We need an electric adjustable bed base for couples who share a queen mattress but don't want to sit up at the same time. The mattress is 2,032 x 1,524 mm, slit down the middle for the first 900 mm from the head. Each side's head section should rise by itself to at least 55 degrees, with 60 kg resting at its middle, in under 70 seconds, and both must be able to rise together. The knees go up for both people at once, to at least 35 degrees, with the lower legs staying within 5 degrees of level. It's worked by remote a few times a day.

Lying flat it has to feel like an ordinary bed: level to 5 mm, good for 250 kg spread over it and for a 125 kg person sitting on the edge. The mattress mustn't slide off the foot, the base mustn't show past its sides, and the whole thing should take up no more than 2.1 m of floor length. Put the top no higher than 430 mm, and let owners drop it by at least 200 mm. A motor must never drive a section down onto a hand or a pet. In a power cut it still has to go flat. It runs on 100-240 V household mains, and people want somewhere to tie a free-standing headboard to.

Plan on 20,000 a year at a mid-market price. Two people deliver it, so aim for 85 kg at most, and it must come apart to go up a normal staircase. We weld steel tube and do our own upholstery. Our biggest press is 300 tonnes, and sheet goods reach us at 2,440 x 1,220 mm.

The designer's answer:

## What the bed has to carry

- **Edge sitter:** 125 kg is 1,226 N. I place it 60 mm in from the edge, 685 mm from the centre line.
- **Head lift:** 60 kg is 589 N at the middle of a 705 mm panel, or 207 N·m about its hinge.
- **Stall:** a blocked actuator gives its full thrust, so the steel must survive that too.
- **Margin:** the program's own loads, 1,400 N for the sitter, 700 N on a head and 2,900 N spread, are 14 to 19% above the brief's.

The deck is 2,035 x 1,490 mm. Two head panels of 705 lie side by side, so the mattress slit runs past their hinges. Behind them come a fixed seat of 537 in two boards, a thigh panel of 357 and a foot panel of 436.

## Main choices

| Question | Chosen | Alternative | Why it loses |
|---|---|---|---|
| Raising a head | Actuator turns a lever whose rollers push the panel up | Actuator pushing straight on the panel | Under a flat deck its line passes 40 mm below the hinge: 207 N·m / 0.04 m = 5,190 N. The lever needs 2,930 N |
| Guiding the foot panel | Two links from the side rails | Far end dragging on the rails | The knee rises 235 mm at 42°, so a 436 mm panel would slope about 33° |
| Legs | Six | Four, at the corners | A sitter puts 1,370 N on one rail. It sags 13.7 mm over 1,810 mm, against 2.4 mm over 1,013 mm |
| Height setting | Four stacked 75 mm segments a leg | One-piece legs | A set of legs for every height |

## Pushing up, never pulling down

I buy three 6,000 N actuators that only push. They are self-locking, so a section stays put without current. On the way down only weight moves the deck.

With a flat head panel, 207 N·m at the rollers, 396 mm from the hinge, is 524 N. On a 265 mm lever arm that is 139 N·m. The rod acts 47.4 mm from the pivot: 139 / 0.0474 = 2,930 N. The panel's own weight adds about 420 N by estimate.

The thigh lever is 1,060 mm between pivots with the thrust at its middle. At stall the bending is 6,000 N x 1.06 m / 4 = 1,590 N·m. A 60 x 30 x 2 tube would see 299 MPa from that alone, so I use 60 x 40 x 3, at 174 MPa with the thrust along its 60 mm side. The head levers are shorter and keep the 60 x 30 x 2.

The foot actuator also pushes the end member outward. Between the rails that is 6,000 x 1,114 / 4 on a section modulus of 5,317 mm³, or 314 MPa. With the section raised the thrust slopes, and its downward part adds about 130 MPa, so the bare member could yield at a stall. Two stalled head actuators load the head end about as much. A 16 mm square tie bar joins the two end members and takes part of the outward push. How much has to be worked out before release; if the end members still see more than 355 MPa, they need a thicker wall. A stall is then to be tested.

## Lying flat without leaning on the motors

Flat panels rest on steel posts, and on nylon pads between their side wings and the rails. The head actuators run in 3 mm further than the flat deck needs, so their rollers drop clear. The thigh lever has its own stops on the rails.

The wings are 25 x 25 x 1.5 tube. If one wing carries the whole sitter on a raised panel, it sees 1,226 x 170 / 1,042 = 200 MPa. On a flat panel it sees 173 MPa at its pad hole. S355 yields at 355 MPa.

At the head hinges the boards stop 31 mm short of the axis, which keeps 25 mm between them at 62°.

## Pieces and how we make them

| Pieces | Material | Process | What it asks of the shape |
|---|---|---|---|
| Rails, end members, deck tubes, levers | S355 tube | Saw, drill in a jig, MIG weld, powder coat | Stock sections, square cuts except at the thigh tubes' knee ends, vents in closed tubes |
| Lever arms, drive ears, knee leaves | S355 sheet, 3 and 4 mm | Stamp | One thickness, round corners |
| Sockets, clevises, joint channels, brackets | S235 sheet, 2.5 and 3 mm | Stamp and bend | Inside radius of one thickness |
| Foot links | S235 tube, 18 x 2 | Flatten the ends, drill | A tapered neck between flat and round |
| Journals | S355 tube | Saw, tumble, grind, zinc plate | The running play comes off the journal, as the bushes are stock |
| Mattress retainer | S355 rod, 8 mm | Thread, bend, weld on collars, chrome | Straights between bends |
| Leg segments | PP-GF30 over a steel stud | Injection mould | Draft, ribs, even walls |
| Rollers; control box | Acetal; ABS V0 | Injection mould | Draft, no undercuts |
| Deck boards | Plywood, 12 mm | Rout | The longest is 1,452 mm, so all fit the sheet |
| Aprons | Pine, 15 x 76 | Saw, drill | One section |
| Padding and cover | Foam, polyester cloth, knit at the hinges | Cut, sew, glue, staple | Slack cloth beside each hinge |

The longest press cut is the head arm: 900 mm x 4 mm x 400 N/mm² = 1.44 MN, about 147 tonnes.

**Bought:** actuators, a 29 V 5 A supply, remote, battery box, bushes, pads, plugs, glides and fasteners. Each actuator draws 58 W / 29 V = 2 A, so both heads together take 4 A. All three at full thrust would need 6 A, so the controller's firmware, not written yet, must then make the legs wait.

## Order of assembly

1. Weld and coat the frame halves, end members, panel frames and levers. Press in bushes, plugs and pads.
2. Fit the seat boards, aprons and foam. Bolt the halves together, then add the end members, tie bar and legs.
3. Screw the control box, supply and battery box under the seat.
4. For each head, hang the lever, pin the actuator, plug in its lead and bolt on the panel.
5. Hang the thigh lever with its actuator, then bolt on the links, thigh panel and foot panel. Tighten the links' bolts last, with the deck flat.
6. Sew one cover for each half on the bench, pull it on, glue and staple it.
7. Fit the retainer and run every position.

## Check against the brief

| Target | Verdict |
|---|---|
| Head 55°, separately | Met: 62° |
| Knees 35° | Met: 42°. Under the 2,900 N spread the leg actuator needs 313 x 0.19 / 0.308 / 0.0503 = 3,840 N of 6,000 N, which leaves 2,160 N for the panels' own weight and the mattress |
| Lower legs within 5° of level | Met: they fall 1.8° at most |
| 60 kg at a head's middle | Met by calculation: about 3,350 N of 6,000 N |
| Both heads together | Met: 4 A of 5 A |
| Rise in 70 s | 142 mm at an assumed 2.5 mm/s is 57 s; to be tested loaded |
| A few uses a day, by remote | An 8-key Bluetooth remote is bought in. Up and down takes 114 s, within the usual rating of 2 minutes on and 18 off; to be agreed with the supplier |
| Level to 5 mm | Not shown yet: level at nominal sizes, and 1.8 mm off at the foot end if the links keep their setting (see below); the frame's other welding tolerances have to be added up before release |
| 250 kg spread, 125 kg at the edge | A wing sees 200 MPa and a rail under the sitter 1,370 x 1,013 / 4 / 2,946 = 118 MPa, both below the yield of 355; the spread load puts less on a rail; to be tested |
| Mattress stays on | Retainer stands 179 mm above the deck; to be tested |
| Hidden at the sides | Met: 17 mm inside the mattress each side |
| 2.1 m long | Met: 2,043 mm over the retainer |
| Top at 430 mm, 200 mm lower | Met: 391 mm, and 225 mm lower |
| No motor force downward | Met; the weight of a section and its sleeper can still press, so the controller must lower a section only while its key, or in a power cut the battery box's button, is held, and stop a keyed descent if the remote's signal is lost |
| Flat in a power cut | Two 9 V blocks lower the sections in turn; to be tested |
| Household mains | Met: 100-240 V supply |
| Headboard | Met: two brackets with M8 holes, for accessory arms that are not included |
| 85 kg | **Missed:** about 99 kg by estimate |
| Staircase | Halves of about 1.08 x 1.49 m and a loose 1.84 m tie bar; to be tried |
| Press and sheet limits | Met: 147 of 300 tonnes, and 1,452 of 2,440 mm |
| Mid-market price, 20,000 a year | Not costed, which has to be done before release; every process suits the volume |

**Weak spots.** The steel panel frames and the heavier thigh lever cost us the mass target. I keep them because they carry the edge sitter and a stall. A question to the buyer: may the 85 kg apply to each half as it is carried in, since each is lighter than that? If not, 14 kg must come off the boards and frames, and their strength has to be worked out again. The thigh lever may reach about 250 MPa at stall once its tilt, the roller loads and twist are added. An error of 1 mm in the foot links' loop moves the foot panel about 6.4 mm at its posts and 8.9 mm at its end. The welding jigs must hold that loop to 1 mm, and the links' M10 bolts are tightened with the panel lying on its posts: their four 10.4 mm bores then take up 4 x 0.2 = 0.8 mm, which leaves 1.8 mm at the end. Whether the bolts keep that setting under load is to be tested. The controller's firmware and the cover's flat patterns are still to be done.

The model below has no lighter parts. The bed can't be released until the firmware lowers a section only while its key or button is held and stops a keyed descent if the remote's signal is lost, and either the buyer has said yes on the mass or the 14 kg are off. By then the end members' stress at a stall, the frame's welding tolerances and the cost must be worked out too; the jigs must be right before the first weld.

design.py (build123d, millimetres) builds the pieces and their assembly, and ends with product, the parts list, where each made piece names the folder of its shop programs. Its other words: bodies: what moves as one, the first standing still; joins: how the copies of a body hold; joints: a tree, each at 0 in the pose drawn; stops: copies that meet at the end of a range; loops: pins that close a linkage; followers: pushed along until they touch; cables: drawn only; order: each copy with the way it comes from, and how far; show: about six seconds of the product at work; beside: lies by the product; slings: cloth or cord fast to two bodies; carries: the load of its use; yearly: how many are made in a year; spec: the ratings, loads, sizes and flows of such a product. Part 1 of 3:

FILE: design.py
"""Queen-size adjustable bed base with a split head. The head end is at -x."""
from collections import namedtuple
from contextlib import contextmanager
from math import acos, asin, atan2, ceil, cos, degrees, dist, hypot, pi, radians, sin, tan

from build123d import *


# Legs and frame. Tube sections are (width, height, wall).
LEG_D, LEG_H, LEG_STACK, GLIDE_H, LEG_Y = 56, 75, 4, 2, 650
LEG_DRAFT, CORE_DRAFT = 0.6, 0.7  # the segments taper
LEG_WALL, LEG_BOSS_H, STUD_AF, STUD_H, STUD_L = 3.5, 30, 17, 70, 20  # M10 hexagon spacer stud inside each segment
STUD_Z = LEG_H - LEG_WALL - STUD_H  # the hexagon ends short of both faces, so that a segment seats on its rim
END_X, MIDDLE_X, SEAM_X = 905, 108, 14
MEMBER, MEMBER_Y = (60, 30, 2), 702
RAIL, RAIL_Y = (30, 40, 2), 557
CROSS, CROSS_X = (40, 40, 1.5), (-230, -80, MIDDLE_X)  # seat cross tubes
DECK_TUBE, HEAD_SECTION, WING_SECTION = (20, 30, 1.5), (20, 30, 2), (25, 25, 1.5)  # the panels' frames
PAD_D, PAD_T, PAD_HOLE = 16, 5, 5  # push-in pads by which the flat deck lies on the rails
POST_Y, INNER_POST_Y, CAP_T = 672, 158, 3
TIE, TIE_Z = (16, 16, 1.5), 278
# Sleeves (outside, wall) on the bolts: welded through a tube they keep it from being crushed, clamped they are the journals
RAIL_SLEEVE, SLEEVE, CRUSH_SLEEVE, LINK_BOSS, LEG_NUT = (18, 3.8), (14, 1.8), (12, 1.8), (20, 4.8), (20, 5)
RAIL_SLEEVE_HOLE, SLEEVE_HOLE, CRUSH_HOLE, LEG_NUT_HOLE = (size[0] + 0.25 for size in (RAIL_SLEEVE, SLEEVE, CRUSH_SLEEVE, LEG_NUT))
STANDOFF = 8  # a rail sleeve stands out so far, up to the journal that it carries
FRAME_Z = GLIDE_H + LEG_STACK * LEG_H
MEMBER_TOP, RAIL_Z, RAIL_TOP = FRAME_Z + MEMBER[1], FRAME_Z + RAIL[1] / 2, FRAME_Z + RAIL[1]
RAIL_IN, RAIL_OUT, RAIL_END = RAIL_Y - RAIL[0] / 2, RAIL_Y + RAIL[0] / 2, END_X - MEMBER[0] / 2 - 2

# Stampings. Outlines are corners (x, y, radius); holes are (x, y, diameter).
SHEET, CHANNEL_T, ARM_T = 3, 2.5, 4
PLAY, FLOAT = 0.4, 1  # each side: of a coated tube in its channel, and of a welded part on its journal
PIN_HOLE, M8_HOLE = 10.3, 8.5
BUSH_BORE, BUSH_D, FLANGE_T = 14, 16, 1  # flanged bushes to the diameters of ISO 3547
JOURNAL_D = BUSH_BORE - 0.2  # ground from the sleeve's tube; its nut is drawn to 30 N m
CHANNEL_IN = RAIL[0] + 2 * PLAY
SOCKET_TOP = RAIL_TOP + CHANNEL_T
SOCKET_BOLTS = ((48, 314), (103, 323))  # from the end member's middle, and above the floor
SOCKET_WINDOW = (46, 84, 5, 7)  # each side: from, to, how near the middle, how far down
SOCKET_SIDE = [(-23, 0, 0), (-23, SOCKET_TOP - MEMBER_TOP, 2), (30.5, SOCKET_TOP - MEMBER_TOP, 2), (30.5, SOCKET_TOP - FRAME_Z, 3), (131, SOCKET_TOP - FRAME_Z, 3), (131, 0, 0)]
SOCKET_HOLES = [(x, SOCKET_TOP - z, M8_HOLE) for x, z in SOCKET_BOLTS]
JOINT_BOLTS = (-41, -16, 16, 41)  # the centre joint
JOINT_SIDE = [(-55, 0, 0), (-55, 38, 5), (55, 38, 5), (55, 0, 0)]
JOINT_HOLES = [(x, CHANNEL_T + RAIL[1] / 2, M8_HOLE) for x in JOINT_BOLTS]
EYE_W, EYE_R, CLEVIS_PIN = DECK_TUBE[0] + 2 * FLANGE_T, 13, 24  # one clevis serves the hinges and the actuators' 10 mm ISO 2341 pins
LONG_JOURNAL, SHORT_JOURNAL = EYE_W + 2 * FLOAT, FLANGE_T + ARM_T + 2 * FLOAT
CLEVIS_IN = LONG_JOURNAL + PLAY
CLEVIS_W = CLEVIS_IN + 2 * SHEET
CLEVIS_SIDE = [(-EYE_R, 0, 0), (-EYE_R, CLEVIS_PIN + EYE_R, 12), (EYE_R, CLEVIS_PIN + EYE_R, 12), (EYE_R, 0, 0)]
CLEVIS_HOLES = [(0, CLEVIS_PIN, PIN_HOLE)]
TIE_LUG = [(-14, FRAME_Z - TIE_Z, 1.5), (-14, -13, 10), (14, -13, 10), (14, FRAME_Z - TIE_Z, 1.5)]
TIE_LUG_HOLES = [(0, 0, M8_HOLE)]
Angle = namedtuple("Angle", "width leg reach t holes reach_holes")  # holes are measured from the outside corner
BRACKET_X, BRACKET_SCREWS, ANGLE_R = -746, (-17, 17), 4  # an accessory arm bolts on here (M8), to steady a headboard that stands on its own legs
BRACKET = Angle(50, 38, 40, CHANNEL_T, [(x, RAIL[1] / 2 + CHANNEL_T, 5.2) for x in BRACKET_SCREWS], [(0, 26, M8_HOLE)])

# Deck. Each panel's own frame has its origin on the hinge axis and x along the panel.
HEAD_X, HIP_X, HEAD_L, THIGH_L, FOOT_L = -302, 235, 705, 357, 436
HEAD_ANGLE, THIGH_ANGLE, HEAD_MAX, THIGH_MAX = 39.5, 30, 62, 42
DECK_Y, SKIRT, BORDER_W, EDGE_R = 745, 96, 60, 15
BOARD_T, TOPPER_T, CLOTH_T, BOLSTER_T, APRON_T = 12, 6, 1, 18, 15  # under the cloth
HINGE_GAP, SEAM_GAP, SPLIT_GAP, BINDING_W = 22, 4, 10, 30
BOARD_GAP = 31  # the boards begin further from their hinge than their foam: 25 stays free for fingers at full lift
HEAD_SLACK, HIP_SLACK, KNEE_SLACK = 115, 85, 50  # the border hangs loose this far to each side of a hinge
CREASE_R, FOLD_R, KNEE_R, SAG_R, TUCK = 10, 4, 100, 370, 10
AXIS_Z = RAIL_TOP + DECK_TUBE[1] / 2
BOARD_Z = DECK_TUBE[1] / 2
KNEE_Z = BOARD_Z  # the knee's axis lies above the tubes, so that the links keep an arm about it when the deck is flat
KNEE_TILT, KNEE_MOUTH = degrees(asin(KNEE_Z / CLEVIS_PIN)), 30  # the thigh's clevises lean up to it; the foot's leaves stand out of their tubes
KNEE_LEAF = [(-EYE_R, KNEE_Z + EYE_R, 12), (-EYE_R, 5, 12), (KNEE_MOUTH - 4, -11.5, 10), (KNEE_MOUTH + 30, -11.5, 3), (KNEE_MOUTH + 30, 11.5, 3), (KNEE_MOUTH - 3, 11.5, 6), (7, KNEE_Z + EYE_R, 12)]
KNEE_LEAF_HOLES, LEAF_Y = [(0, KNEE_Z, BUSH_D)], DECK_TUBE[0] / 2 - DECK_TUBE[2]
TOPPER_Z = BOARD_Z + BOARD_T
CLOTH_Z = TOPPER_Z + TOPPER_T
TOP_Z = CLOTH_Z + CLOTH_T
EDGE = BOLSTER_T + CLOTH_T
BOARD_Y, CLOTH_Y = DECK_Y - EDGE, DECK_Y - BORDER_W
HEAD_Y, APRON_Y = (SPLIT_GAP + BOARD_Y) / 2, BOARD_Y - APRON_T
OUTER_Y, INNER_Y, HEAD_INNER_Y = 505, 220, 120  # the lines of the deck tubes, which pass beside the motors
TUBE_LINES, HEAD_LINES = ((-OUTER_Y, -y, y, OUTER_Y) for y in (INNER_Y, HEAD_INNER_Y))
WING_END, HEAD_WINGS, THIGH_WINGS, FOOT_WINGS, SEAT_WINGS = 700, (100, 380), (100, 300), (100,), (72, 260)  # wings carry a sitter at the bed's edge
BACK_SEAT_L, HIP_SEAT_L = SEAM_X - HEAD_X, HIP_X - SEAM_X
HEAD_SCREWS, BACK_SEAT_SCREWS, HIP_SEAT_SCREWS, THIGH_SCREWS, FOOT_SCREWS = (60, 200, 600), (60, 280), (60, 185), (60, 295), (80, 320)
SCREW_HOLE, SINK_D, NUT6_D = 6.6, 13.6, 9  # for ISO 10642 M6 screws and M6 rivet nuts
APRON_HOLE, APRON_SINK, APRON_PILOT = 3.2, 6.2, (2.1, 21)  # for 3 x 30 wood screws
RETAINER_D, RETAINER_R, RETAINER_TOP_R, RETAINER_Y, RETAINER_IN, RETAINER_X, RETAINER_H = 8, 12, 35, 375, 330, 440, 175
RETAINER_END, RETAINER_THREAD, COLLAR_D, COLLAR_HOLE = 1, 18, 28, 8.6  # the board is clamped between welded collars and nuts on the M8 ends
RETAINER_Z = TOP_Z + RETAINER_D / 2 + 2

# Lift levers
Lift = namedtuple("Lift", "hinge pivot pivot_z arm tube nose section")
HEAD_LIFT, THIGH_LIFT = Lift(-HEAD_X, 433, RAIL_Z, 265, 48, 270, MEMBER), Lift(HIP_X, 353, 316, 190, 60, 340, (60, 40, 3))
LEVER_TOP, LEVER_PAST, EAR_PIN = 12, 6, (57, 21)  # the tube's top face lies above the arms' line; the ears are measured from it
WINDOW_PLAY, WINDOW_R = 0.5, 3  # takes the largest tube of EN 10219
STOP_X, OVERTRAVEL = 147, 3  # the thigh lever's stops; an actuator runs in further than the flat deck needs
ROLLER_D, ROLLER_W, ROLLER_WEB, ROLLER_PLAY = 32, EYE_W, 4, 2
ROLLER_GUIDE, GUIDE_END = Angle(DECK_TUBE[0], 112, ROLLER_D + ROLLER_PLAY + SHEET, SHEET, [], []), 330
NUT_H, WASHER_T = 8.4, 2
ARM_Y = RAIL_IN - STANDOFF - FLOAT - FLANGE_T - ARM_T / 2
INNER_ARM_Y, HEAD_ARM_Y = (y + OUTER_Y - ARM_Y for y in (INNER_Y, HEAD_INNER_Y))
STUB_Y = HEAD_INNER_Y + OUTER_Y - RAIL_Y
SADDLE = MEMBER[0] / 2 + WINDOW_PLAY
EAR = [(-42, -18, 3), (-SADDLE, -18, 2), (-SADDLE, 0, WINDOW_R), (SADDLE, 0, WINDOW_R), (SADDLE, -18, 2), (50, -18, 8),
       (EAR_PIN[0] + 19, EAR_PIN[1] + 11, 11), (EAR_PIN[0] - 12, EAR_PIN[1] + 11, 12), (-42, 10, 8)]
EAR_HOLES = [(*EAR_PIN, PIN_HOLE)]
THRUST, ACTUATOR_Y, MOUNT = 6000, 295, (END_X - MEMBER[0] / 2 - CLEVIS_PIN, FRAME_Z + MEMBER[1] / 2)
MOTOR_AT, MOTOR_D, MOTOR_L, GEARBOX_L, GEARBOX_W, NOSE_L, ROD_D = (39, 17), 46, 105, 82, 44, 22, 20
LEAD_D, HEAD_TIES, LEG_TIES = 5, (125, 228), (120,)
LINK_X, LINK_PIN, LINK_D, LINK_WALL, LINK_FLAT, LINK_END, LINK_VENT = 583, (350, -6), 18, 2, 32, 15, 3
LINK_Y = ARM_Y - WASHER_T
LINK_SLEEVE_L = DECK_TUBE[0] + 3  # stands out inward, so that the nut bears on it and not on the tube
LINK_BOSS_L = LINK_Y - LINK_WALL - FLOAT - OUTER_Y - DECK_TUBE[0] / 2
LINK_L = dist((HIP_X + THIGH_L + LINK_PIN[0], AXIS_Z + LINK_PIN[1]), (LINK_X, RAIL_Z))

# Control box, power supply and battery box under the back seat
UNITS_X, BOX_Y, SUPPLY_Y, BATTERY_Y, PILOT = 147, 350, -300, 640, (3, 9)
BOX_SIZE, SUPPLY_SIZE, BATTERY_SIZE, UNIT_EAR = (96, 132, 34), (72, 170, 38), (56, 66, 22), 9
BOX_WALL, BOX_DRAFT, BOSS_H, WELL_R, WELL_FLOOR, NOTCH = 2.5, 1, 6, 3.2, 2, (12, 24)
PCB_SIZE, PCB_SCREWS = (86, 122, 1.6), (74, 92)
MOTOR_SOCKETS, SUPPLY_SOCKET, BATTERY_SOCKET, PEG_Y = (-27, -9, 9), 26, -26, 55  # Mini-Fit sockets at the inner end, JST XH at the outer; all face along the open bay
REMOTE_SIZE, REMOTE_AT = (150, 46, 16), (115, 480)  # lies by the far middle leg


def swing(point, origin, angle):
    """A point of a body that is turned up by angle about origin."""
    c, s = cos(radians(angle)), sin(radians(angle))
    return origin[0] + point[0] * c - point[1] * s, origin[1] + point[0] * s + point[1] * c


def slope(a, b):
    return degrees(atan2(b[1] - a[1], b[0] - a[0]))


def lever_angle(lift, panel):
    """The lever's angle when its rollers carry the panel at that angle."""
    depth = (lift.pivot - lift.hinge) * sin(radians(panel)) + (AXIS_Z - lift.pivot_z) * cos(radians(panel))
    return panel + degrees(asin((depth - BOARD_Z - ROLLER_D / 2) / lift.arm))


def drive_pin(lift, panel):
    return swing((lift.tube + EAR_PIN[0], LEVER_TOP + EAR_PIN[1]), (lift.pivot, lift.pivot_z), lever_angle(lift, panel))


def reach(lift, panel):
    """The actuator's length from pin to pin."""
    return dist(MOUNT, drive_pin(lift, panel))


def knee(thigh):
    return swing((THIGH_L, KNEE_Z), (HIP_X, AXIS_Z), thigh)


def foot_angle(thigh):
    pin = LINK_PIN[0], LINK_PIN[1] - KNEE_Z
    span, crank = dist(knee(thigh), (LINK_X, RAIL_Z)), hypot(*pin)
    return slope(knee(thigh), (LINK_X, RAIL_Z)) + degrees(acos((span**2 + crank**2 - LINK_L**2) / (2 * span * crank))) - slope((0, 0), pin)


KNEE_ANGLE = foot_angle(THIGH_ANGLE) - THIGH_ANGLE
KNEE_CROSS = KNEE_Z * tan(radians(-KNEE_ANGLE / 2))  # where the lines of the two panels cross
LOW, HIGH = (Align.CENTER, Align.CENTER, Align.MIN), (Align.CENTER, Align.CENTER, Align.MAX)


def rounded(corners):
    """The face inside corners (x, y, radius)."""
    with BuildSketch(mode=Mode.PRIVATE) as face:
        Polygon(*[c[:2] for c in corners], align=None)
        for x, y, r in corners:
            if r:
                fillet(face.vertices().sort_by_distance((x, y, 0))[0], r)
    found = face.face()
    return found if found.normal_at().Z > 0 else -found


def block(x0, x1, y0, y1, z0, z1):
    return Solid.make_box(x1 - x0, y1 - y0, z1 - z0, Plane((x0, y0, z0)))


# Steel tubes, along x. side: holes (x, z, d) through both sides; top, bottom: holes (x, d) in that wall only; tilt: the far end faces up by so much.
Tube = namedtuple("Tube", "section start end side top bottom tilt", defaults=((), (), (), 0))
VENT = ((0, 5),)
EYE_HOLE, BAR_INSET, TUBE_FACE = ((0, 0, BUSH_D),), EDGE + APRON_T + 23, OUTER_Y + DECK_TUBE[0] / 2


def nut_holes(places):
    return [(x, NUT6_D) for x in places]


def frame_bolts(end):
    """Places (x, z) of the M8 bolts through the rails of that half."""
    return [(end * (END_X - x), z) for x, z in SOCKET_BOLTS] + [(SEAM_X + x, RAIL_Z) for x in JOINT_BOLTS if x * end > 0]


def rail_holes(end, lift):
    return [(x, z - RAIL_Z, CRUSH_HOLE) for x, z in frame_bolts(end)] + [(end * lift.pivot, lift.pivot_z - RAIL_Z, RAIL_SLEEVE_HOLE)]


LEG_HOLES = [(-LEG_Y, LEG_NUT_HOLE), (LEG_Y, LEG_NUT_HOLE)]
END_MEMBER = Tube(MEMBER, -MEMBER_Y, MEMBER_Y, top=LEG_HOLES, bottom=LEG_HOLES)
OUTRIGGER = Tube(MEMBER, RAIL_OUT, MEMBER_Y, top=LEG_HOLES[1:], bottom=LEG_HOLES[1:])
POST = Tube(DECK_TUBE, MEMBER_TOP, AXIS_Z + BOARD_Z - CAP_T)
HEAD_RAIL = Tube(RAIL, -RAIL_END, SEAM_X - 1, rail_holes(-1, HEAD_LIFT) + [(BRACKET_X + x, 0, 4) for x in BRACKET_SCREWS])
FOOT_RAIL = Tube(RAIL, SEAM_X + 1, RAIL_END, rail_holes(1, THIGH_LIFT) + [(LINK_X, 0, RAIL_SLEEVE_HOLE)])
CROSS_TUBE = Tube(CROSS, -RAIL_IN, RAIL_IN, bottom=VENT)
PIVOT_STUB = Tube(RAIL, -HEAD_LIFT.pivot - 23, CROSS_X[0] - CROSS[0] / 2, [(-HEAD_LIFT.pivot, 0, RAIL_SLEEVE_HOLE)])
TIE_BAR = Tube(TIE, -END_X - 14, END_X + 14, [(-END_X, 0, M8_HOLE), (END_X, 0, M8_HOLE)])
BACK_BEARER = Tube(DECK_TUBE, CLEVIS_PIN, BACK_SEAT_L - SEAM_GAP, top=nut_holes(BACK_SEAT_SCREWS))
HIP_BEARER = Tube(DECK_TUBE, CLEVIS_PIN, HIP_SEAT_L - SEAM_GAP, top=nut_holes(HIP_SEAT_SCREWS))
HEAD_TUBE = Tube(HEAD_SECTION, -EYE_R, HEAD_L - BAR_INSET, EYE_HOLE, nut_holes(HEAD_SCREWS))
THIGH_TUBE = Tube(DECK_TUBE, -EYE_R, THIGH_L - CLEVIS_PIN * cos(radians(KNEE_TILT)), EYE_HOLE, nut_holes(THIGH_SCREWS), tilt=KNEE_TILT)
FOOT_TUBE = Tube(DECK_TUBE, KNEE_MOUTH, FOOT_L - BAR_INSET, [(*LINK_PIN, SLEEVE_HOLE)], nut_holes(FOOT_SCREWS))
FOOT_BAR = Tube(DECK_TUBE, -OUTER_Y - 15, OUTER_Y + 15)
HEAD_BAR = Tube(DECK_TUBE, SPLIT_GAP + 15, WING_END)
SEAT_WING = Tube(DECK_TUBE, TUBE_FACE, WING_END)
WING = Tube(WING_SECTION, TUBE_FACE, WING_END, bottom=[(RAIL_Y, PAD_HOLE)])
HEAD_RUNG, THIGH_RUNG = (Tube(WING_SECTION, y + DECK_TUBE[0] / 2, TUBE_FACE - DECK_TUBE[0], bottom=[(HEAD_Y, PAD_HOLE)]) for y in (HEAD_INNER_Y, INNER_Y))
LEVER_STOP = Tube(TIE, ARM_Y + ARM_T / 2, RAIL_OUT - 2, bottom=[(RAIL_Y, PAD_HOLE)])
HEAD_LEVER_TUBE, THIGH_LEVER_TUBE = (Tube(lift.section, -half - LEVER_PAST, half + LEVER_PAST) for lift, half in ((HEAD_LIFT, (ARM_Y - HEAD_ARM_Y) / 2), (THIGH_LIFT, ARM_Y)))


def box_tube(tube):
    width, height, wall = tube.section
    with BuildPart() as part:
        with BuildSketch(Plane.YZ.offset(tube.start)):
            RectangleRounded(width, height, 2 * wall)
            RectangleRounded(width - 2 * wall, height - 2 * wall, wall, mode=Mode.SUBTRACT)
        extrude(amount=tube.end - tube.start + height)
        split(bisect_by=Plane((tube.end, 0, 0), z_dir=(cos(radians(tube.tilt)), 0, sin(radians(tube.tilt)))), keep=Keep.BOTTOM)
        for x, z, d in tube.side:
            with Locations((x, 0, z)):
                Cylinder(d / 2, width, rotation=(90, 0, 0), mode=Mode.SUBTRACT)
        for holes, align in ((tube.top, LOW), (tube.bottom, HIGH)):
            for x, d in holes:
                with Locations((x, 0, 0)):
                    Cylinder(d / 2, height, align=align, mode=Mode.SUBTRACT)
    return part.part


def ring(outer, inner, height, align=LOW):
    with BuildPart() as part:
        Cylinder(outer / 2, height, align=align)
        Hole(inner / 2)
    return part.part


def sleeve(size, length):
    return ring(size[0], size[0] - 2 * size[1], length, Align.CENTER)


def journal(length):
    return ring(JOURNAL_D, SLEEVE[0] - 2 * SLEEVE[1], length, Align.CENTER)


def make_end_member(): return box_tube(END_MEMBER)
def make_outrigger(): return box_tube(OUTRIGGER)
def make_post(): return box_tube(POST)
def make_head_rail(): return box_tube(HEAD_RAIL)
def make_foot_rail(): return box_tube(FOOT_RAIL)
def make_cross_tube(): return box_tube(CROSS_TUBE)
def make_pivot_stub(): return box_tube(PIVOT_STUB)
def make_tie_bar(): return box_tube(TIE_BAR)
def make_back_bearer(): return box_tube(BACK_BEARER)
def make_hip_bearer(): return box_tube(HIP_BEARER)
def make_head_tube(): return box_tube(HEAD_TUBE)
def make_thigh_tube(): return box_tube(THIGH_TUBE)
def make_foot_tube(): return box_tube(FOOT_TUBE)
def make_foot_bar(): return box_tube(FOOT_BAR)
def make_head_bar(): return box_tube(HEAD_BAR)
def make_seat_wing(): return box_tube(SEAT_WING)
def make_wing(): return box_tube(WING)
def make_head_rung(): return box_tube(HEAD_RUNG)
def make_thigh_rung(): return box_tube(THIGH_RUNG)
def make_lever_stop(): return box_tube(LEVER_STOP)
def make_head_lever_tube(): return box_tube(HEAD_LEVER_TUBE)
def make_thigh_lever_tube(): return box_tube(THIGH_LEVER_TUBE)
def make_rail_sleeve(): return sleeve(RAIL_SLEEVE, RAIL[0] + STANDOFF)
def make_crush_sleeve(): return sleeve(CRUSH_SLEEVE, RAIL[0])
def make_leg_nut(): return sleeve(LEG_NUT, MEMBER[1])
def make_link_boss(): return sleeve(LINK_BOSS, LINK_BOSS_L)
def make_link_sleeve(): return sleeve(SLEEVE, LINK_SLEEVE_L)
def make_long_journal(): return journal(LONG_JOURNAL)
def make_short_journal(): return journal(SHORT_JOURNAL)

def make_foot_link():
    """A tube with both ends pressed flat."""
    width, neck = pi / 2 * (LINK_D - LINK_WALL) + LINK_WALL, 1.2 * LINK_D
    flat_end = LINK_FLAT - LINK_END
    with BuildPart() as link:
        for inset, first, mode in ((0, 0, Mode.ADD), (LINK_WALL, 0.05, Mode.SUBTRACT)):
            for x, share in ((flat_end + first * neck, first), (flat_end + neck, 0.99)):
                thick, wide = 2 * LINK_WALL + share * (LINK_D - 2 * LINK_WALL), width + share * (LINK_D - width)
                with BuildSketch(Plane.YZ.offset(x)):
                    SlotOverall(wide - 2 * inset, thick - 2 * inset, rotation=90)
            loft(ruled=True, mode=mode)
        with BuildSketch(Plane.YZ.offset(flat_end + neck)):
            Circle(LINK_D / 2)
            Circle(LINK_D / 2 - LINK_WALL, mode=Mode.SUBTRACT)
        extrude(amount=LINK_L / 2 - flat_end - neck)
        add(block(-LINK_END, flat_end, -LINK_WALL, LINK_WALL, -width / 2, width / 2))
        with Locations(Plane.XZ):
            Hole(BUSH_D / 2)
        mirror(about=Plane.YZ.offset(LINK_L / 2))
        with Locations((LINK_L / 2, 0, 0)):
            Cylinder(LINK_VENT / 2, LINK_D, align=HIGH, mode=Mode.SUBTRACT)
    return link.part


# Stampings
def tube_window(lift):
    """The opening by which an arm is threaded on its lever tube; it is welded with its top edge on the tube."""
    left, right, low, high = lift.tube - SADDLE, lift.tube + SADDLE, LEVER_TOP - lift.section[1] - 2 * WINDOW_PLAY, LEVER_TOP
    return [(left, low, WINDOW_R), (right, low, WINDOW_R), (right, high, WINDOW_R), (left, high, WINDOW_R)]


def plate(outline, holes, thickness, window=None):
    with BuildPart() as part:
        with BuildSketch(Plane.XY.offset(-thickness / 2)):
            add(rounded(outline))
            if window:
                add(rounded(window), mode=Mode.SUBTRACT)
            for x, y, d in holes:
                with Locations((x, y)):
                    Circle(d / 2, mode=Mode.SUBTRACT)
        extrude(amount=thickness)
    return part.part


def channel(inner, t, side, holes):
    """A U along x, its web on z = 0 and both sides cut to one outline; bent at an inside radius of one thickness."""
    half, top = inner / 2 + t, max(c[1] for c in side)
    with BuildPart() as part:
        with BuildSketch(Plane.YZ):
            add(rounded([(-half, top, 0), (-half, 0, 2 * t), (half, 0, 2 * t), (half, top, 0), (half - t, top, 0), (half - t, t, t), (t - half, t, t), (t - half, top, 0)]))
        extrude(amount=max(abs(c[0]) for c in side), both=True)
        add(Rot(90, 0, 0) * plate(side, holes, 2 * half + 2), mode=Mode.INTERSECT)
    return part.part


def make_rail_socket():
    """Saddles the end member and takes the rail's end."""
    x0, x1, spine, depth = SOCKET_WINDOW
    with BuildPart() as socket:
        add(channel(CHANNEL_IN, CHANNEL_T, SOCKET_SIDE, SOCKET_HOLES))
        for y0, y1 in ((spine, CHANNEL_IN), (-CHANNEL_IN, -spine)):
            add(block(x0, x1, y0, y1, 0, depth), mode=Mode.SUBTRACT)
    return socket.part


def arm_plate(lift):
    """Outline, holes, thickness and window. A thigh arm has a horn for the lever's stop."""
    near, far, low, high = lift.tube - 30, lift.tube + 40, LEVER_TOP - lift.section[1] - 12, LEVER_TOP + 12
    back = [(STOP_X + 20, 15, 6), (STOP_X + 15, 44, 5), (STOP_X - 12, 44, 10)] if lift is THIGH_LIFT else [(far, high, 60)]
    outline = [(-17, -16, 12), (near - 5, low, 25), (far, low, 60), (lift.arm + 14, -13, 12), (lift.arm + 14, 13, 12), *back, (near, high, 30), (-17, 16, 12)]
    return outline, [(0, 0, BUSH_D), (lift.arm, 0, PIN_HOLE)], ARM_T, tube_window(lift)


def make_joint_channel(): return channel(CHANNEL_IN, CHANNEL_T, JOINT_SIDE, JOINT_HOLES)
def make_clevis(): return channel(CLEVIS_IN, SHEET, CLEVIS_SIDE, CLEVIS_HOLES)
def make_tie_lug(): return plate(TIE_LUG, TIE_LUG_HOLES, SHEET)
def make_knee_leaf(): return plate(KNEE_LEAF, KNEE_LEAF_HOLES, SHEET)
def make_drive_ear(): return plate(EAR, EAR_HOLES, SHEET)
def make_head_arm(): return plate(*arm_plate(HEAD_LIFT))
def make_thigh_arm(): return plate(*arm_plate(THIGH_LIFT))


def angle_piece(angle):
    """One leg lies on z = 0 along y, the other reaches up."""
    t = angle.t
    with BuildPart() as part:
        with BuildSketch(Plane.YZ):
            add(rounded([(angle.leg, 0, 0), (0, 0, 2 * t), (0, angle.reach, 0), (t, angle.reach, 0), (t, t, t), (angle.leg, t, 0)]))
        extrude(amount=angle.width / 2, both=True)
        fillet(part.edges().filter_by(Axis.Z).group_by(Axis.Y)[-1] + part.edges().filter_by(Axis.Y).group_by(Axis.Z)[-1], ANGLE_R)
        for plane, holes in ((Plane.XY, angle.holes), (Plane.XZ, angle.reach_holes)):
            for x, y, d in holes:
                with Locations(plane), Locations((x, y)):
                    Hole(d / 2)
    return part.part


def make_headboard_bracket(): return angle_piece(BRACKET)
def make_roller_guide(): return angle_piece(ROLLER_GUIDE)
def make_retainer_collar(): return ring(COLLAR_D, COLLAR_HOLE, SHEET)


def make_retainer():
    """The mattress retainer, of cold-drawn rod: its ends go down through the foot board."""
    side = [(RETAINER_IN, RETAINER_END), (RETAINER_IN, RETAINER_Z), (RETAINER_X, RETAINER_Z), (RETAINER_X, TOP_Z + RETAINER_H)]
    radii = [RETAINER_R, RETAINER_R, RETAINER_TOP_R]
    with BuildPart() as rod:
        with BuildLine():
            FilletPolyline(*[(x, -RETAINER_Y, z) for x, z in side], *[(x, RETAINER_Y, z) for x, z in side[::-1]], radius=radii + radii[::-1])
        with BuildSketch(Plane((RETAINER_IN, -RETAINER_Y, RETAINER_END))):
            Circle(RETAINER_D / 2)
        sweep()
    return rod.part


# Mouldings
def hexagon(across_flats):
    return RegularPolygon(across_flats / 2, 6, major_radius=False)


def make_leg_segment():
    """A ribbed cup, moulded over its spacer stud."""
    lean, core, r, ceiling = tan(radians(LEG_DRAFT)), tan(radians(CORE_DRAFT)), LEG_D / 2, LEG_H - LEG_WALL
    boss, boss_z = STUD_AF / 2 + 3.5, LEG_H - LEG_BOSS_H
    with BuildPart() as leg:
        with BuildSketch(Plane.XZ):
            add(rounded([(0, LEG_H, 0), (r - LEG_H * lean, LEG_H, 0.4), (r, 0, 0), (r - LEG_WALL, 0, 0), (r - LEG_WALL - ceiling * core, ceiling, 1),
                         (boss + LEG_BOSS_H * core, ceiling, 1), (boss, boss_z, 0), (0, boss_z, 0)]))
        revolve()
        for angle in (0, 60, 120):
            with BuildSketch(Plane.XZ.rotated((0, 0, angle))):
                Polygon((-0.6, boss_z + 2), (0.6, boss_z + 2), (0.9, LEG_H - 1), (-0.9, LEG_H - 1), align=None)
            extrude(amount=r - 2, both=True)
        add(make_spacer_stud(), mode=Mode.SUBTRACT)
    return leg.part


def make_roller():
    """Hub, web and a slightly crowned rim."""
    r, half, web, bore = ROLLER_D / 2, ROLLER_W / 2, ROLLER_WEB / 2, JOURNAL_D / 2 + 0.15
    with BuildPart() as roller:
        with BuildSketch(Plane.XZ):
            add(rounded([(bore, 0, 0), (r, 0, 0), (r - 0.15, half, 0.5), (r - 2.8, half, 0), (r - 3, web, 0.5), (bore + 2.6, web, 0.5), (bore + 2.4, half, 0), (bore + 0.12, half, 0)]))
        revolve()
        mirror(about=Plane.XY)
    return roller.part


def box_shell(inset):
    """The control box's outside, or the room within its wall."""
    width, length, height = BOX_SIZE
    with BuildPart() as shell:
        with BuildSketch():
            RectangleRounded(width - 2 * inset, length - 2 * inset, 7 - inset)
        extrude(amount=height - inset, taper=BOX_DRAFT)
        fillet(shell.edges().group_by(Axis.Z)[-1], 4 - inset)
    return shell.part


def ear_places(size):
    """The two screws that hold a unit under the board."""
    return [(0, side * (size[1] / 2 + UNIT_EAR)) for side in (-1, 1)]


def make_box_base():
    with BuildPart() as base:
        with BuildSketch():
            RectangleRounded(*BOX_SIZE[:2], 7)
            RectangleRounded(30, BOX_SIZE[1] + 4 * UNIT_EAR, 6)
        extrude(amount=BOX_WALL)
        with Locations((0, 0, BOX_WALL)):
            with Locations(*ear_places(BOX_SIZE)):
                Cone(4.6, 4.5, BOX_WALL, align=LOW)
                Cone(2.3, 2.4, 2 * BOX_WALL, mode=Mode.SUBTRACT)
            with GridLocations(*PCB_SCREWS, 2, 2):
                Cone(3.2, 3, BOSS_H, align=LOW)
                Hole(1.15)
    return base.part


def wells(wall):
    """The cover's four screw wells, or with no wall the room in them. They stand on the circuit board."""
    floor = BOSS_H + PCB_SIZE[2] + (0 if wall else WELL_FLOOR)
    with BuildPart() as part:
        with Locations((0, 0, floor)), GridLocations(*PCB_SCREWS, 2, 2):
            Cone(WELL_R + wall, WELL_R + wall + 0.4, BOX_SIZE[2] - floor - wall, align=LOW)
    return part.part


def make_box_cover():
    """A notch in the rim for each socket, and vents in the top."""
    width, height = NOTCH
    with BuildPart() as cover:
        add(box_shell(0))
        add(box_shell(BOX_WALL), mode=Mode.SUBTRACT)
        for places, way in (((*MOTOR_SOCKETS, SUPPLY_SOCKET), -1), ((BATTERY_SOCKET,), 1)):
            with BuildSketch(Plane.XZ):
                with Locations(*[(x, 0) for x in places]):
                    Trapezoid(width + 2, height, 87, align=(Align.CENTER, Align.MIN))
            extrude(amount=way * BOX_SIZE[1], mode=Mode.SUBTRACT)
        add(wells(1.5))
        add(wells(0), mode=Mode.SUBTRACT)
        with GridLocations(*PCB_SCREWS, 2, 2):
            Hole(1.6)
        with BuildSketch(Plane.XY.offset(BOX_SIZE[2])):
            with GridLocations(0, 12, 1, 7):
                SlotOverall(40, 3)
        extrude(amount=-BOX_WALL, mode=Mode.SUBTRACT)
    return cover.part


def make_control_board():
    with BuildPart() as board:
        Box(*PCB_SIZE, align=LOW)
        with GridLocations(*PCB_SCREWS, 2, 2):
            Hole(1.6)
        with Locations(*[(x, PEG_Y) for x in (*MOTOR_SOCKETS, SUPPLY_SOCKET)]):
            Hole(1.5)
    return board.part


# Pine aprons, glued and screwed under the boards' edges: they back the bolsters and take the cover's staples. Spans are (from, to) along the edge
APRON_H, CORNER = SKIRT - CLOTH_T - (TOP_Z - BOARD_Z), 15
APRONS = {"Head apron": (HEAD_SLACK + CORNER, HEAD_L - EDGE), "Back seat apron": (HEAD_SLACK + CORNER, BACK_SEAT_L - CORNER), "Hip seat apron": (HIP_SLACK + CORNER, HIP_SEAT_L - CORNER),
          "Thigh apron": (HIP_SLACK + CORNER, THIGH_L - 2 * KNEE_SLACK), "Foot apron": (2 * KNEE_SLACK, FOOT_L - EDGE),
          "Head end apron": (SPLIT_GAP + 8, APRON_Y), "Foot end apron": (-APRON_Y, APRON_Y)}
APRON_LINE, SCREW_PITCH = BOARD_Y - APRON_T / 2, 300
STAPLE_PITCH = 200  # every fifth staple is drawn


def spaced(name, pitch):
    """Even places along an apron, 25 from its ends."""
    first, last = APRONS[name][0] + 25, APRONS[name][1] - 25
    steps = ceil((last - first) / pitch)
    return [first + (last - first) * k / steps for k in range(steps + 1)]


def apron(name):
    start, end = APRONS[name]
    with BuildPart() as rail:
        add(block(start, end, -APRON_T / 2, APRON_T / 2, -APRON_H, 0))
        with Locations(*[(x, 0) for x in spaced(name, SCREW_PITCH)]):
            Hole(APRON_PILOT[0] / 2, APRON_PILOT[1])
    return rail.part


def make_head_apron(): return apron("Head apron")
def make_back_seat_apron(): return apron("Back seat apron")
def make_hip_seat_apron(): return apron("Hip seat apron")
def make_thigh_apron(): return apron("Thigh apron")
def make_foot_apron(): return apron("Foot apron")
def make_head_end_apron(): return apron("Head end apron")
def make_foot_end_apron(): return apron("Foot end apron")


# Boards and their foam toppers. screws, apron_screws: countersunk places; holes: (x, y, d) through; pilots: places drilled from below.
Panel = namedtuple("Panel", "end half screws apron_screws holes pilots", defaults=((), ()))


def screw_places(along, lines=TUBE_LINES):
    return [(x, y) for y in lines for x in along]


def side_screws(name, lines=(-APRON_LINE, APRON_LINE)):
    return screw_places(spaced(name, SCREW_PITCH), lines)


def head_panel(out):
    """out: the sign of y toward the panel's outer edge."""
    end = HEAD_L - EDGE
    across = screw_places([end - APRON_T / 2], [out * (y - HEAD_Y) for y in spaced("Head end apron", SCREW_PITCH)])
    return Panel(end, BOARD_Y - HEAD_Y, screw_places(HEAD_SCREWS, [out * (y - HEAD_Y) for y in HEAD_LINES[2:]]), side_screws("Head apron", [out * (APRON_LINE - HEAD_Y)]) + across)


RETAINER_AT = [(RETAINER_IN, y) for y in (-RETAINER_Y, RETAINER_Y)]
RETAINER_SLITS = [(x, y, COLLAR_D + 2) for x, y in RETAINER_AT]
UNITS = ((BOX_Y, BOX_SIZE), (SUPPLY_Y, SUPPLY_SIZE), (BATTERY_Y, BATTERY_SIZE))
PILOTS = [(UNITS_X, at + y) for at, size in UNITS for _, y in ear_places(size)]
NEAR_HEAD_PANEL, FAR_HEAD_PANEL = head_panel(1), head_panel(-1)
BACK_SEAT_PANEL = Panel(BACK_SEAT_L - SEAM_GAP, BOARD_Y, screw_places(BACK_SEAT_SCREWS, HEAD_LINES), side_screws("Back seat apron"), pilots=PILOTS)
HIP_SEAT_PANEL = Panel(HIP_SEAT_L - SEAM_GAP, BOARD_Y, screw_places(HIP_SEAT_SCREWS), side_screws("Hip seat apron"))
THIGH_PANEL = Panel(THIGH_L - HINGE_GAP - 2, BOARD_Y, screw_places(THIGH_SCREWS), side_screws("Thigh apron"))
FOOT_PANEL = Panel(FOOT_L - EDGE, BOARD_Y, screw_places(FOOT_SCREWS),
                   side_screws("Foot apron") + screw_places([FOOT_L - EDGE - APRON_T / 2], spaced("Foot end apron", SCREW_PITCH)), [(x, y, 9) for x, y in RETAINER_AT])


def slab(x0, x1, half, z, thickness, holes=()):
    with BuildPart() as part:
        add(block(x0, x1, -half, half, z, z + thickness))
        for x, y, d in holes:
            with Locations((x, y, z)):
                Hole(d / 2)
    return part.part


def board(panel):
    with BuildPart() as part:
        add(slab(BOARD_GAP, panel.end, panel.half, BOARD_Z, BOARD_T, panel.holes))
        for places, hole, sink in ((panel.screws, SCREW_HOLE, SINK_D), (panel.apron_screws, APRON_HOLE, APRON_SINK)):
            with Locations(*[(x, y, TOPPER_Z) for x, y in places]):
                CounterSinkHole(hole / 2, sink / 2, counter_sink_angle=90)
        for x, y in panel.pilots:
            with Locations((x, y, BOARD_Z)):
                Cylinder(PILOT[0] / 2, PILOT[1], align=LOW, mode=Mode.SUBTRACT)
    return part.part


def topper(panel, holes=()):
    return slab(HINGE_GAP, panel.end, panel.half, TOPPER_Z, TOPPER_T, holes)


def make_near_head_board(): return board(NEAR_HEAD_PANEL)
def make_far_head_board(): return board(FAR_HEAD_PANEL)
def make_back_seat_board(): return board(BACK_SEAT_PANEL)
def make_hip_seat_board(): return board(HIP_SEAT_PANEL)
def make_thigh_board(): return board(THIGH_PANEL)
def make_foot_board(): return board(FOOT_PANEL)
def make_head_topper(): return topper(NEAR_HEAD_PANEL)
def make_back_seat_topper(): return topper(BACK_SEAT_PANEL)
def make_hip_seat_topper(): return topper(HIP_SEAT_PANEL)
def make_thigh_topper(): return topper(THIGH_PANEL)
def make_foot_topper(): return topper(FOOT_PANEL, RETAINER_SLITS)


# Foam bolsters: one bevelled strip, glued to the boards' edges and their aprons. Spans are (from, to) along the edge.
STRIP_H, STRIP_T, BEVEL = SKIRT - 2 * CLOTH_T, BOLSTER_T - 2, 12
BOLSTER = [(0, 0), (0, -STRIP_H), (STRIP_T - BEVEL, -STRIP_H), (STRIP_T, BEVEL - STRIP_H), (STRIP_T, -BEVEL), (STRIP_T - BEVEL, 0)]
SPANS = {"Head bolster": (HEAD_SLACK, HEAD_L - EDGE), "Back seat bolster": (HEAD_SLACK, BACK_SEAT_L - CORNER), "Hip seat bolster": (HIP_SLACK, HIP_SEAT_L - CORNER),
         "Thigh bolster": (HIP_SLACK, THIGH_L - KNEE_SLACK), "Foot bolster": (KNEE_SLACK, FOOT_L - EDGE),
         "Head end bolster": (SPLIT_GAP + 8, DECK_Y - CORNER), "Foot end bolster": (CORNER - DECK_Y, DECK_Y - CORNER)}


def bolster(name):
    start, end = SPANS[name]
    with BuildPart() as strip:
        with BuildSketch(Plane.YZ):
            Polygon(*BOLSTER, align=None)
        extrude(amount=(end - start) / 2, both=True)
    return strip.part


def make_head_bolster(): return bolster("Head bolster")
def make_back_seat_bolster(): return bolster("Back seat bolster")
def make_hip_seat_bolster(): return bolster("Hip seat bolster")
def make_thigh_bolster(): return bolster("Thigh bolster")
def make_foot_bolster(): return bolster("Foot bolster")
def make_head_end_bolster(): return bolster("Head end bolster")
def make_foot_end_bolster(): return bolster("Foot end bolster")


# The covers are drawn as they lie stretched over the pads, without their seam allowances
# Border cloth. box: its extent (x0, x1, y0, y1); past: how far the pad runs on at each of these sides; window: where the top cloth lies.
Border = namedtuple("Border", "box past window")
WRAPPED, SEAM, OPEN = 0, 4, 40
HEAD_CLOTH_END, FOOT_CLOTH_END = HEAD_L - BORDER_W, FOOT_L - BORDER_W


def other_hand(border):
    def flip(sizes, sign):
        return sizes and (*sizes[:2], sign * sizes[3], sign * sizes[2])

    return Border(flip(border.box, -1), flip(border.past, 1), flip(border.window, -1))


NEAR_HEAD_BORDER = Border((HEAD_SLACK, HEAD_L, SPLIT_GAP / 2, DECK_Y), (OPEN, WRAPPED, SEAM, WRAPPED), (0, HEAD_CLOTH_END, -2 * OPEN, CLOTH_Y))
FAR_BACK_BORDER = Border((HEAD_SLACK, BACK_SEAT_L - 1, CLOTH_Y, DECK_Y), (OPEN, SEAM, OPEN, WRAPPED), None)
NEAR_HIP_BORDER = Border((HIP_SLACK, HIP_SEAT_L - 1, CLOTH_Y, DECK_Y), (OPEN, SEAM, OPEN, WRAPPED), None)
FAR_HEAD_BORDER, NEAR_BACK_BORDER, FAR_HIP_BORDER = map(other_hand, (NEAR_HEAD_BORDER, FAR_BACK_BORDER, NEAR_HIP_BORDER))
THIGH_BORDER = Border((HIP_SLACK, THIGH_L - KNEE_SLACK, CLOTH_Y, DECK_Y), (OPEN, OPEN, OPEN, WRAPPED), None)
FOOT_BORDER = Border((KNEE_SLACK, FOOT_L, -DECK_Y, DECK_Y), (OPEN, WRAPPED, WRAPPED, WRAPPED), (0, FOOT_CLOTH_END, -CLOTH_Y, CLOTH_Y))


def pad(border, inset):
    """The upholstered shape. The cloth ends at a pedestal inside the aprons, and at a raised block where the top cloth lies."""
    sides, grow = list(zip(border.box, border.past, (-1, 1, -1, 1))), CLOTH_T - inset
    with BuildPart() as shape:
        add(block(*[at + out * (past - inset) for at, past, out in sides], TOP_Z - SKIRT + inset, TOP_Z - inset))
        fillet(shape.edges(), EDGE_R - inset)
        add(block(*[at + out * (OPEN + 5 if past else -BOLSTER_T - APRON_T - inset) for at, past, out in sides], TOP_Z - SKIRT - OPEN, TOP_Z - SKIRT + 2 * EDGE_R - inset))
        if border.window:
            add(block(*[at + out * grow for at, out in zip(border.window, (-1, 1, -1, 1))], TOP_Z - EDGE_R - 5 - grow, TOP_Z + 5))
    return shape.part


def wrap(border):
    with BuildPart() as cloth:
        add(pad(border, 0))
        add(pad(border, CLOTH_T), mode=Mode.SUBTRACT)
        add(block(*border.box, TOP_Z - SKIRT, TOP_Z), mode=Mode.INTERSECT)
    return cloth.part


def make_near_head_border(): return wrap(NEAR_HEAD_BORDER)
def make_far_head_border(): return wrap(FAR_HEAD_BORDER)
def make_near_back_border(): return wrap(NEAR_BACK_BORDER)
def make_far_back_border(): return wrap(FAR_BACK_BORDER)
def make_near_hip_border(): return wrap(NEAR_HIP_BORDER)
def make_far_hip_border(): return wrap(FAR_HIP_BORDER)

def make_thigh_border(): return wrap(THIGH_BORDER)
def make_foot_border(): return wrap(FOOT_BORDER)


# Gussets: the border's loose stretch at a hinge, tucked under its neighbours. Origin on the hinge axis, z on the bisector.
# They are of a knit that stretches by two thirds. In a hollow hinge the spare cloth rises in a roll on each side; at the knee it folds inward
Gusset = namedtuple("Gusset", "angle slack top_r bottom_r folds")
Fold = namedtuple("Fold", "r depth length lean")  # a groove in the side, deepest at the hinge's hollow edge
ROLL_AT, ROLL_R, ROLL_H, ROLL_LEAN = 35, 25, 8, 10
CREASE_FOLDS = [Fold(7, 6, 50, lean) for lean in (-30, 30)]
HEAD_GUSSET, HIP_GUSSET = Gusset(HEAD_ANGLE, HEAD_SLACK, CREASE_R, SAG_R, CREASE_FOLDS), Gusset(THIGH_ANGLE, HIP_SLACK, CREASE_R, SAG_R, CREASE_FOLDS)
KNEE_GUSSET = Gusset(KNEE_ANGLE, KNEE_SLACK - KNEE_CROSS, KNEE_R, CREASE_R, [Fold(24, 13, 85, 0)])


def cloth_roll(r):
    with BuildPart() as roll:
        with BuildSketch(Plane.XZ):
            SlotCenterPoint((0, BORDER_W / 2), (0, 0), 2 * r)
            split(bisect_by=Plane.YZ)
        revolve()
    return roll.part


def gusset_pad(gusset, inset):
    half, run = radians(gusset.angle / 2), gusset.slack + 2 * OPEN
    top, bottom, rise = (TOP_Z - inset) / cos(half), (TOP_Z - SKIRT + inset) / cos(half), run * tan(half)
    grow = inset - CLOTH_T if half > 0 else CLOTH_T - inset
    with BuildPart() as shape:
        with BuildSketch(Plane.XZ.offset(inset - DECK_Y)):
            add(rounded([(-run, top + rise, 0), (-run, bottom + rise, 0), (0, bottom, gusset.bottom_r - grow), (run, bottom + rise, 0), (run, top + rise, 0), (0, top, gusset.top_r + grow)]))
        extrude(amount=BORDER_W + OPEN)
        fillet([e for e in shape.edges().group_by(Axis.Y)[-1] if abs(e.center().X) < run - 1], EDGE_R - inset)
        for side in (-1, 1) if half > 0 else ():
            x, z = swing((ROLL_AT, ROLL_H - ROLL_R), (0, TOP_Z / cos(half)), gusset.angle / 2)
            with Locations(Pos(side * x, DECK_Y - ROLL_R - 1, z) * Rot(90 + ROLL_LEAN, 0, 0)):
                add(cloth_roll(ROLL_R - inset))
        edge, turn = (TOP_Z, 180) if half > 0 else (TOP_Z - SKIRT, 0)
        for r, depth, length, lean in gusset.folds:
            with Locations(Pos(0, DECK_Y + r - depth, edge / cos(half)) * Rot(0, turn + lean, 0) * Rot(-degrees(atan2(depth, length)), 0, 0)):
                Cylinder(r + inset, 3 * length, mode=Mode.SUBTRACT)
    return shape.part


def loose_cloth(gusset):
    half = radians(gusset.angle / 2)
    run = (gusset.slack + TUCK) * cos(half) + max((SKIRT - TOP_Z) * sin(half), -TOP_Z * sin(half))
    with BuildPart() as cloth:
        add(gusset_pad(gusset, CLOTH_T))
        add(gusset_pad(gusset, 2 * CLOTH_T), mode=Mode.SUBTRACT)
        add(block(-run, run, CLOTH_Y, DECK_Y, -2 * SKIRT, 2 * SKIRT), mode=Mode.INTERSECT)
    return cloth.part


def make_head_gusset(): return loose_cloth(HEAD_GUSSET)
def make_hip_gusset(): return loose_cloth(HIP_GUSSET)
def make_knee_gusset(): return loose_cloth(KNEE_GUSSET)


# Non-slip top cloth: a flat piece (from, to, half width, holes) on each panel, and a knitted strip across each hinge.
# A strip begins at reach from the hinge; in a hollow hinge its fold sags into the gap, and stores the length that the flat deck needs.
Strip = namedtuple("Strip", "angle radius half reach sag")
KNEE_REACH, FOLD_REACH, HEAD_CLOTH_Y = HINGE_GAP + TUCK, HINGE_GAP - 0.4 * CLOTH_T, (CLOTH_Y - SPLIT_GAP - BINDING_W) / 2
HEAD_CLOTH = (HINGE_GAP, HEAD_CLOTH_END, HEAD_CLOTH_Y, ())
BACK_SEAT_CLOTH = (HINGE_GAP, BACK_SEAT_PANEL.end, CLOTH_Y, ())
HIP_SEAT_CLOTH = (HINGE_GAP, HIP_SEAT_PANEL.end, CLOTH_Y, ())
THIGH_CLOTH = (HINGE_GAP, THIGH_L - KNEE_REACH, CLOTH_Y, ())
FOOT_CLOTH = (KNEE_REACH, FOOT_CLOTH_END, CLOTH_Y, RETAINER_SLITS)
HEAD_STRIP, HIP_STRIP = Strip(HEAD_ANGLE, FOLD_R, HEAD_CLOTH_Y, FOLD_REACH, 27), Strip(THIGH_ANGLE, FOLD_R, CLOTH_Y, FOLD_REACH, 20)
KNEE_STRIP = Strip(KNEE_ANGLE, KNEE_R, CLOTH_Y, KNEE_REACH - KNEE_CROSS, 0)


def top_cloth(start, end, half, holes):
    return slab(start, end, half, CLOTH_Z, CLOTH_T, holes)


def strip_fold(strip):
    """The fold's corner in the panel's frame, the slope and length of a leg, and the angle folded."""
    z = CLOTH_Z + CLOTH_T / 2
    corner = swing((0, z / cos(radians(strip.angle / 2)) - strip.sag), (0, 0), -strip.angle / 2)
    lean = slope(corner, (strip.reach, z))
    return corner, lean, dist(corner, (strip.reach, z)), strip.angle + 2 * lean


def hinge_strip(strip):
    _, _, leg, turn = strip_fold(strip)
    with BuildPart() as cloth:
        with BuildLine(Plane.XZ):
            FilletPolyline((leg, 0), (0, 0), swing((-leg, 0), (0, 0), -turn), radius=strip.radius + CLOTH_T / 2)
        with BuildSketch(Plane.YZ.offset(leg)):
            Rectangle(2 * strip.half, CLOTH_T)
        sweep()
    return cloth.part


def make_head_cloth(): return top_cloth(*HEAD_CLOTH)
def make_back_seat_cloth(): return top_cloth(*BACK_SEAT_CLOTH)
def make_hip_seat_cloth(): return top_cloth(*HIP_SEAT_CLOTH)
def make_thigh_cloth(): return top_cloth(*THIGH_CLOTH)
def make_foot_cloth(): return top_cloth(*FOOT_CLOTH)
def make_head_strip(): return hinge_strip(HEAD_STRIP)
def make_hip_strip(): return hinge_strip(HIP_STRIP)
def make_knee_strip(): return hinge_strip(KNEE_STRIP)


BINDING_R, BINDING_L = 1.5, HEAD_CLOTH_END - HINGE_GAP


def make_head_binding():
    """Wraps the inner edge of a head panel, which lies on y = 0."""
    r, t = BINDING_R, CLOTH_T
    with BuildPart() as binding:
        with BuildSketch(Plane.YZ):
            add(rounded([(BINDING_W, TOP_Z, 0), (-r - t, TOP_Z, r + t), (-r - t, BOARD_Z - t, r + t), (BINDING_W, BOARD_Z - t, 0),
                         (BINDING_W, BOARD_Z, 0), (-r, BOARD_Z, r), (-r, CLOTH_Z, r), (BINDING_W, CLOTH_Z, 0)]))
        extrude(amount=BINDING_L / 2, both=True)
    return binding.part


# Bought units. An actuator has its rear pin at the origin and pushes along x; it can't pull, so only weight lowers the deck.
def eye(neck):
    with BuildPart() as part:
        with BuildSketch(Plane.XZ):
            Circle(EYE_R - 1)
            with Locations((neck / 2, 0)):
                Rectangle(abs(neck), 2 * EYE_R - 2)
            Circle(PIN_HOLE / 2, mode=Mode.SUBTRACT)
        extrude(amount=EYE_W / 2, both=True)
    return part.part


def make_actuator_motor():
    with BuildPart() as motor:
        with BuildSketch(Plane.XZ):
            add(rounded([(16, -20, 4), (GEARBOX_L, -20, 3), (GEARBOX_L, 21, 3), (58, 32, 10), (16, 14, 0)]))
            with Locations(MOTOR_AT):
                Circle(MOTOR_D / 2 + 2)
        extrude(amount=GEARBOX_W / 2, both=True)
        add(eye(17))
        with Locations(Plane.XZ.offset(GEARBOX_W / 2)), Locations(MOTOR_AT):
            Cylinder(MOTOR_D / 2, MOTOR_L, align=LOW)
            fillet(motor.edges().group_by(Axis.Y)[0], 4)
            Cylinder(9, MOTOR_L + 5, align=LOW)
            Cylinder(4, MOTOR_L + 8, align=LOW)
    return motor.part


def guide_section(lift, grow):
    """The head actuators have a bevelled guide tube, the leg actuator a round one."""
    with BuildSketch(mode=Mode.PRIVATE) as section:
        if lift is HEAD_LIFT:
            Rectangle(34 + 2 * grow, 30 + 2 * grow)
            chamfer(section.vertices(), 7 + 0.6 * grow)
        else:
            Circle(15 + grow)
    return section.sketch


def guide(lift, start, end, grow=0):
    with BuildPart() as tube:
        with BuildSketch(Plane.YZ.offset(start)):
            add(guide_section(lift, grow))
            Circle(ROD_D / 2 + 0.1, mode=Mode.SUBTRACT)
        extrude(amount=end - start)
    return tube.part


def nose(lift):
    with BuildPart() as cap:
        add(guide(lift, lift.nose - NOSE_L, lift.nose, 1.5))
        with Locations((lift.nose - NOSE_L / 2, -15, 0)):
            Cylinder(3, 5, rotation=(90, 0, 0), align=LOW)
    return cap.part


def push_rod(lift):
    with BuildPart() as rod:
        with BuildSketch(Plane.YZ.offset(-EYE_R)):
            Circle(ROD_D / 2)
        extrude(amount=GEARBOX_L + 5 + EYE_R - reach(lift, 0))
        add(eye(-18))
    return rod.part


def cross_section(grow):
    return RectangleRounded(CROSS[0] + 2 * grow, CROSS[1] + 2 * grow, 2 * CROSS[2] + grow, mode=Mode.PRIVATE)


def lead_y(lift):
    return guide_section(lift, LEAD_D / 2).bounding_box().min.X


def cable_tie(section):
    """Round a tube, whose section(grow) is given, and a motor's lead."""
    with BuildPart() as tie:
        with BuildSketch(Plane.YZ):
            for grow, mode in ((1, Mode.ADD), (0, Mode.SUBTRACT)):
                add(section(grow), mode=mode)
                with Locations((section(LEAD_D / 2).bounding_box().min.X + 2, 0)):
                    SlotCenterToCenter(4, LEAD_D + 2 * grow, mode=mode)
        extrude(amount=2, both=True)
    return tie.part


def make_head_actuator_tube(): return guide(HEAD_LIFT, GEARBOX_L, HEAD_LIFT.nose - NOSE_L)
def make_leg_actuator_tube(): return guide(THIGH_LIFT, GEARBOX_L, THIGH_LIFT.nose - NOSE_L)
def make_head_actuator_nose(): return nose(HEAD_LIFT)
def make_leg_actuator_nose(): return nose(THIGH_LIFT)
def make_head_actuator_rod(): return push_rod(HEAD_LIFT)
def make_leg_actuator_rod(): return push_rod(THIGH_LIFT)
def make_head_cable_tie(): return cable_tie(lambda grow: guide_section(HEAD_LIFT, grow))
def make_leg_cable_tie(): return cable_tie(lambda grow: guide_section(THIGH_LIFT, grow))
def make_frame_cable_tie(): return cable_tie(cross_section)
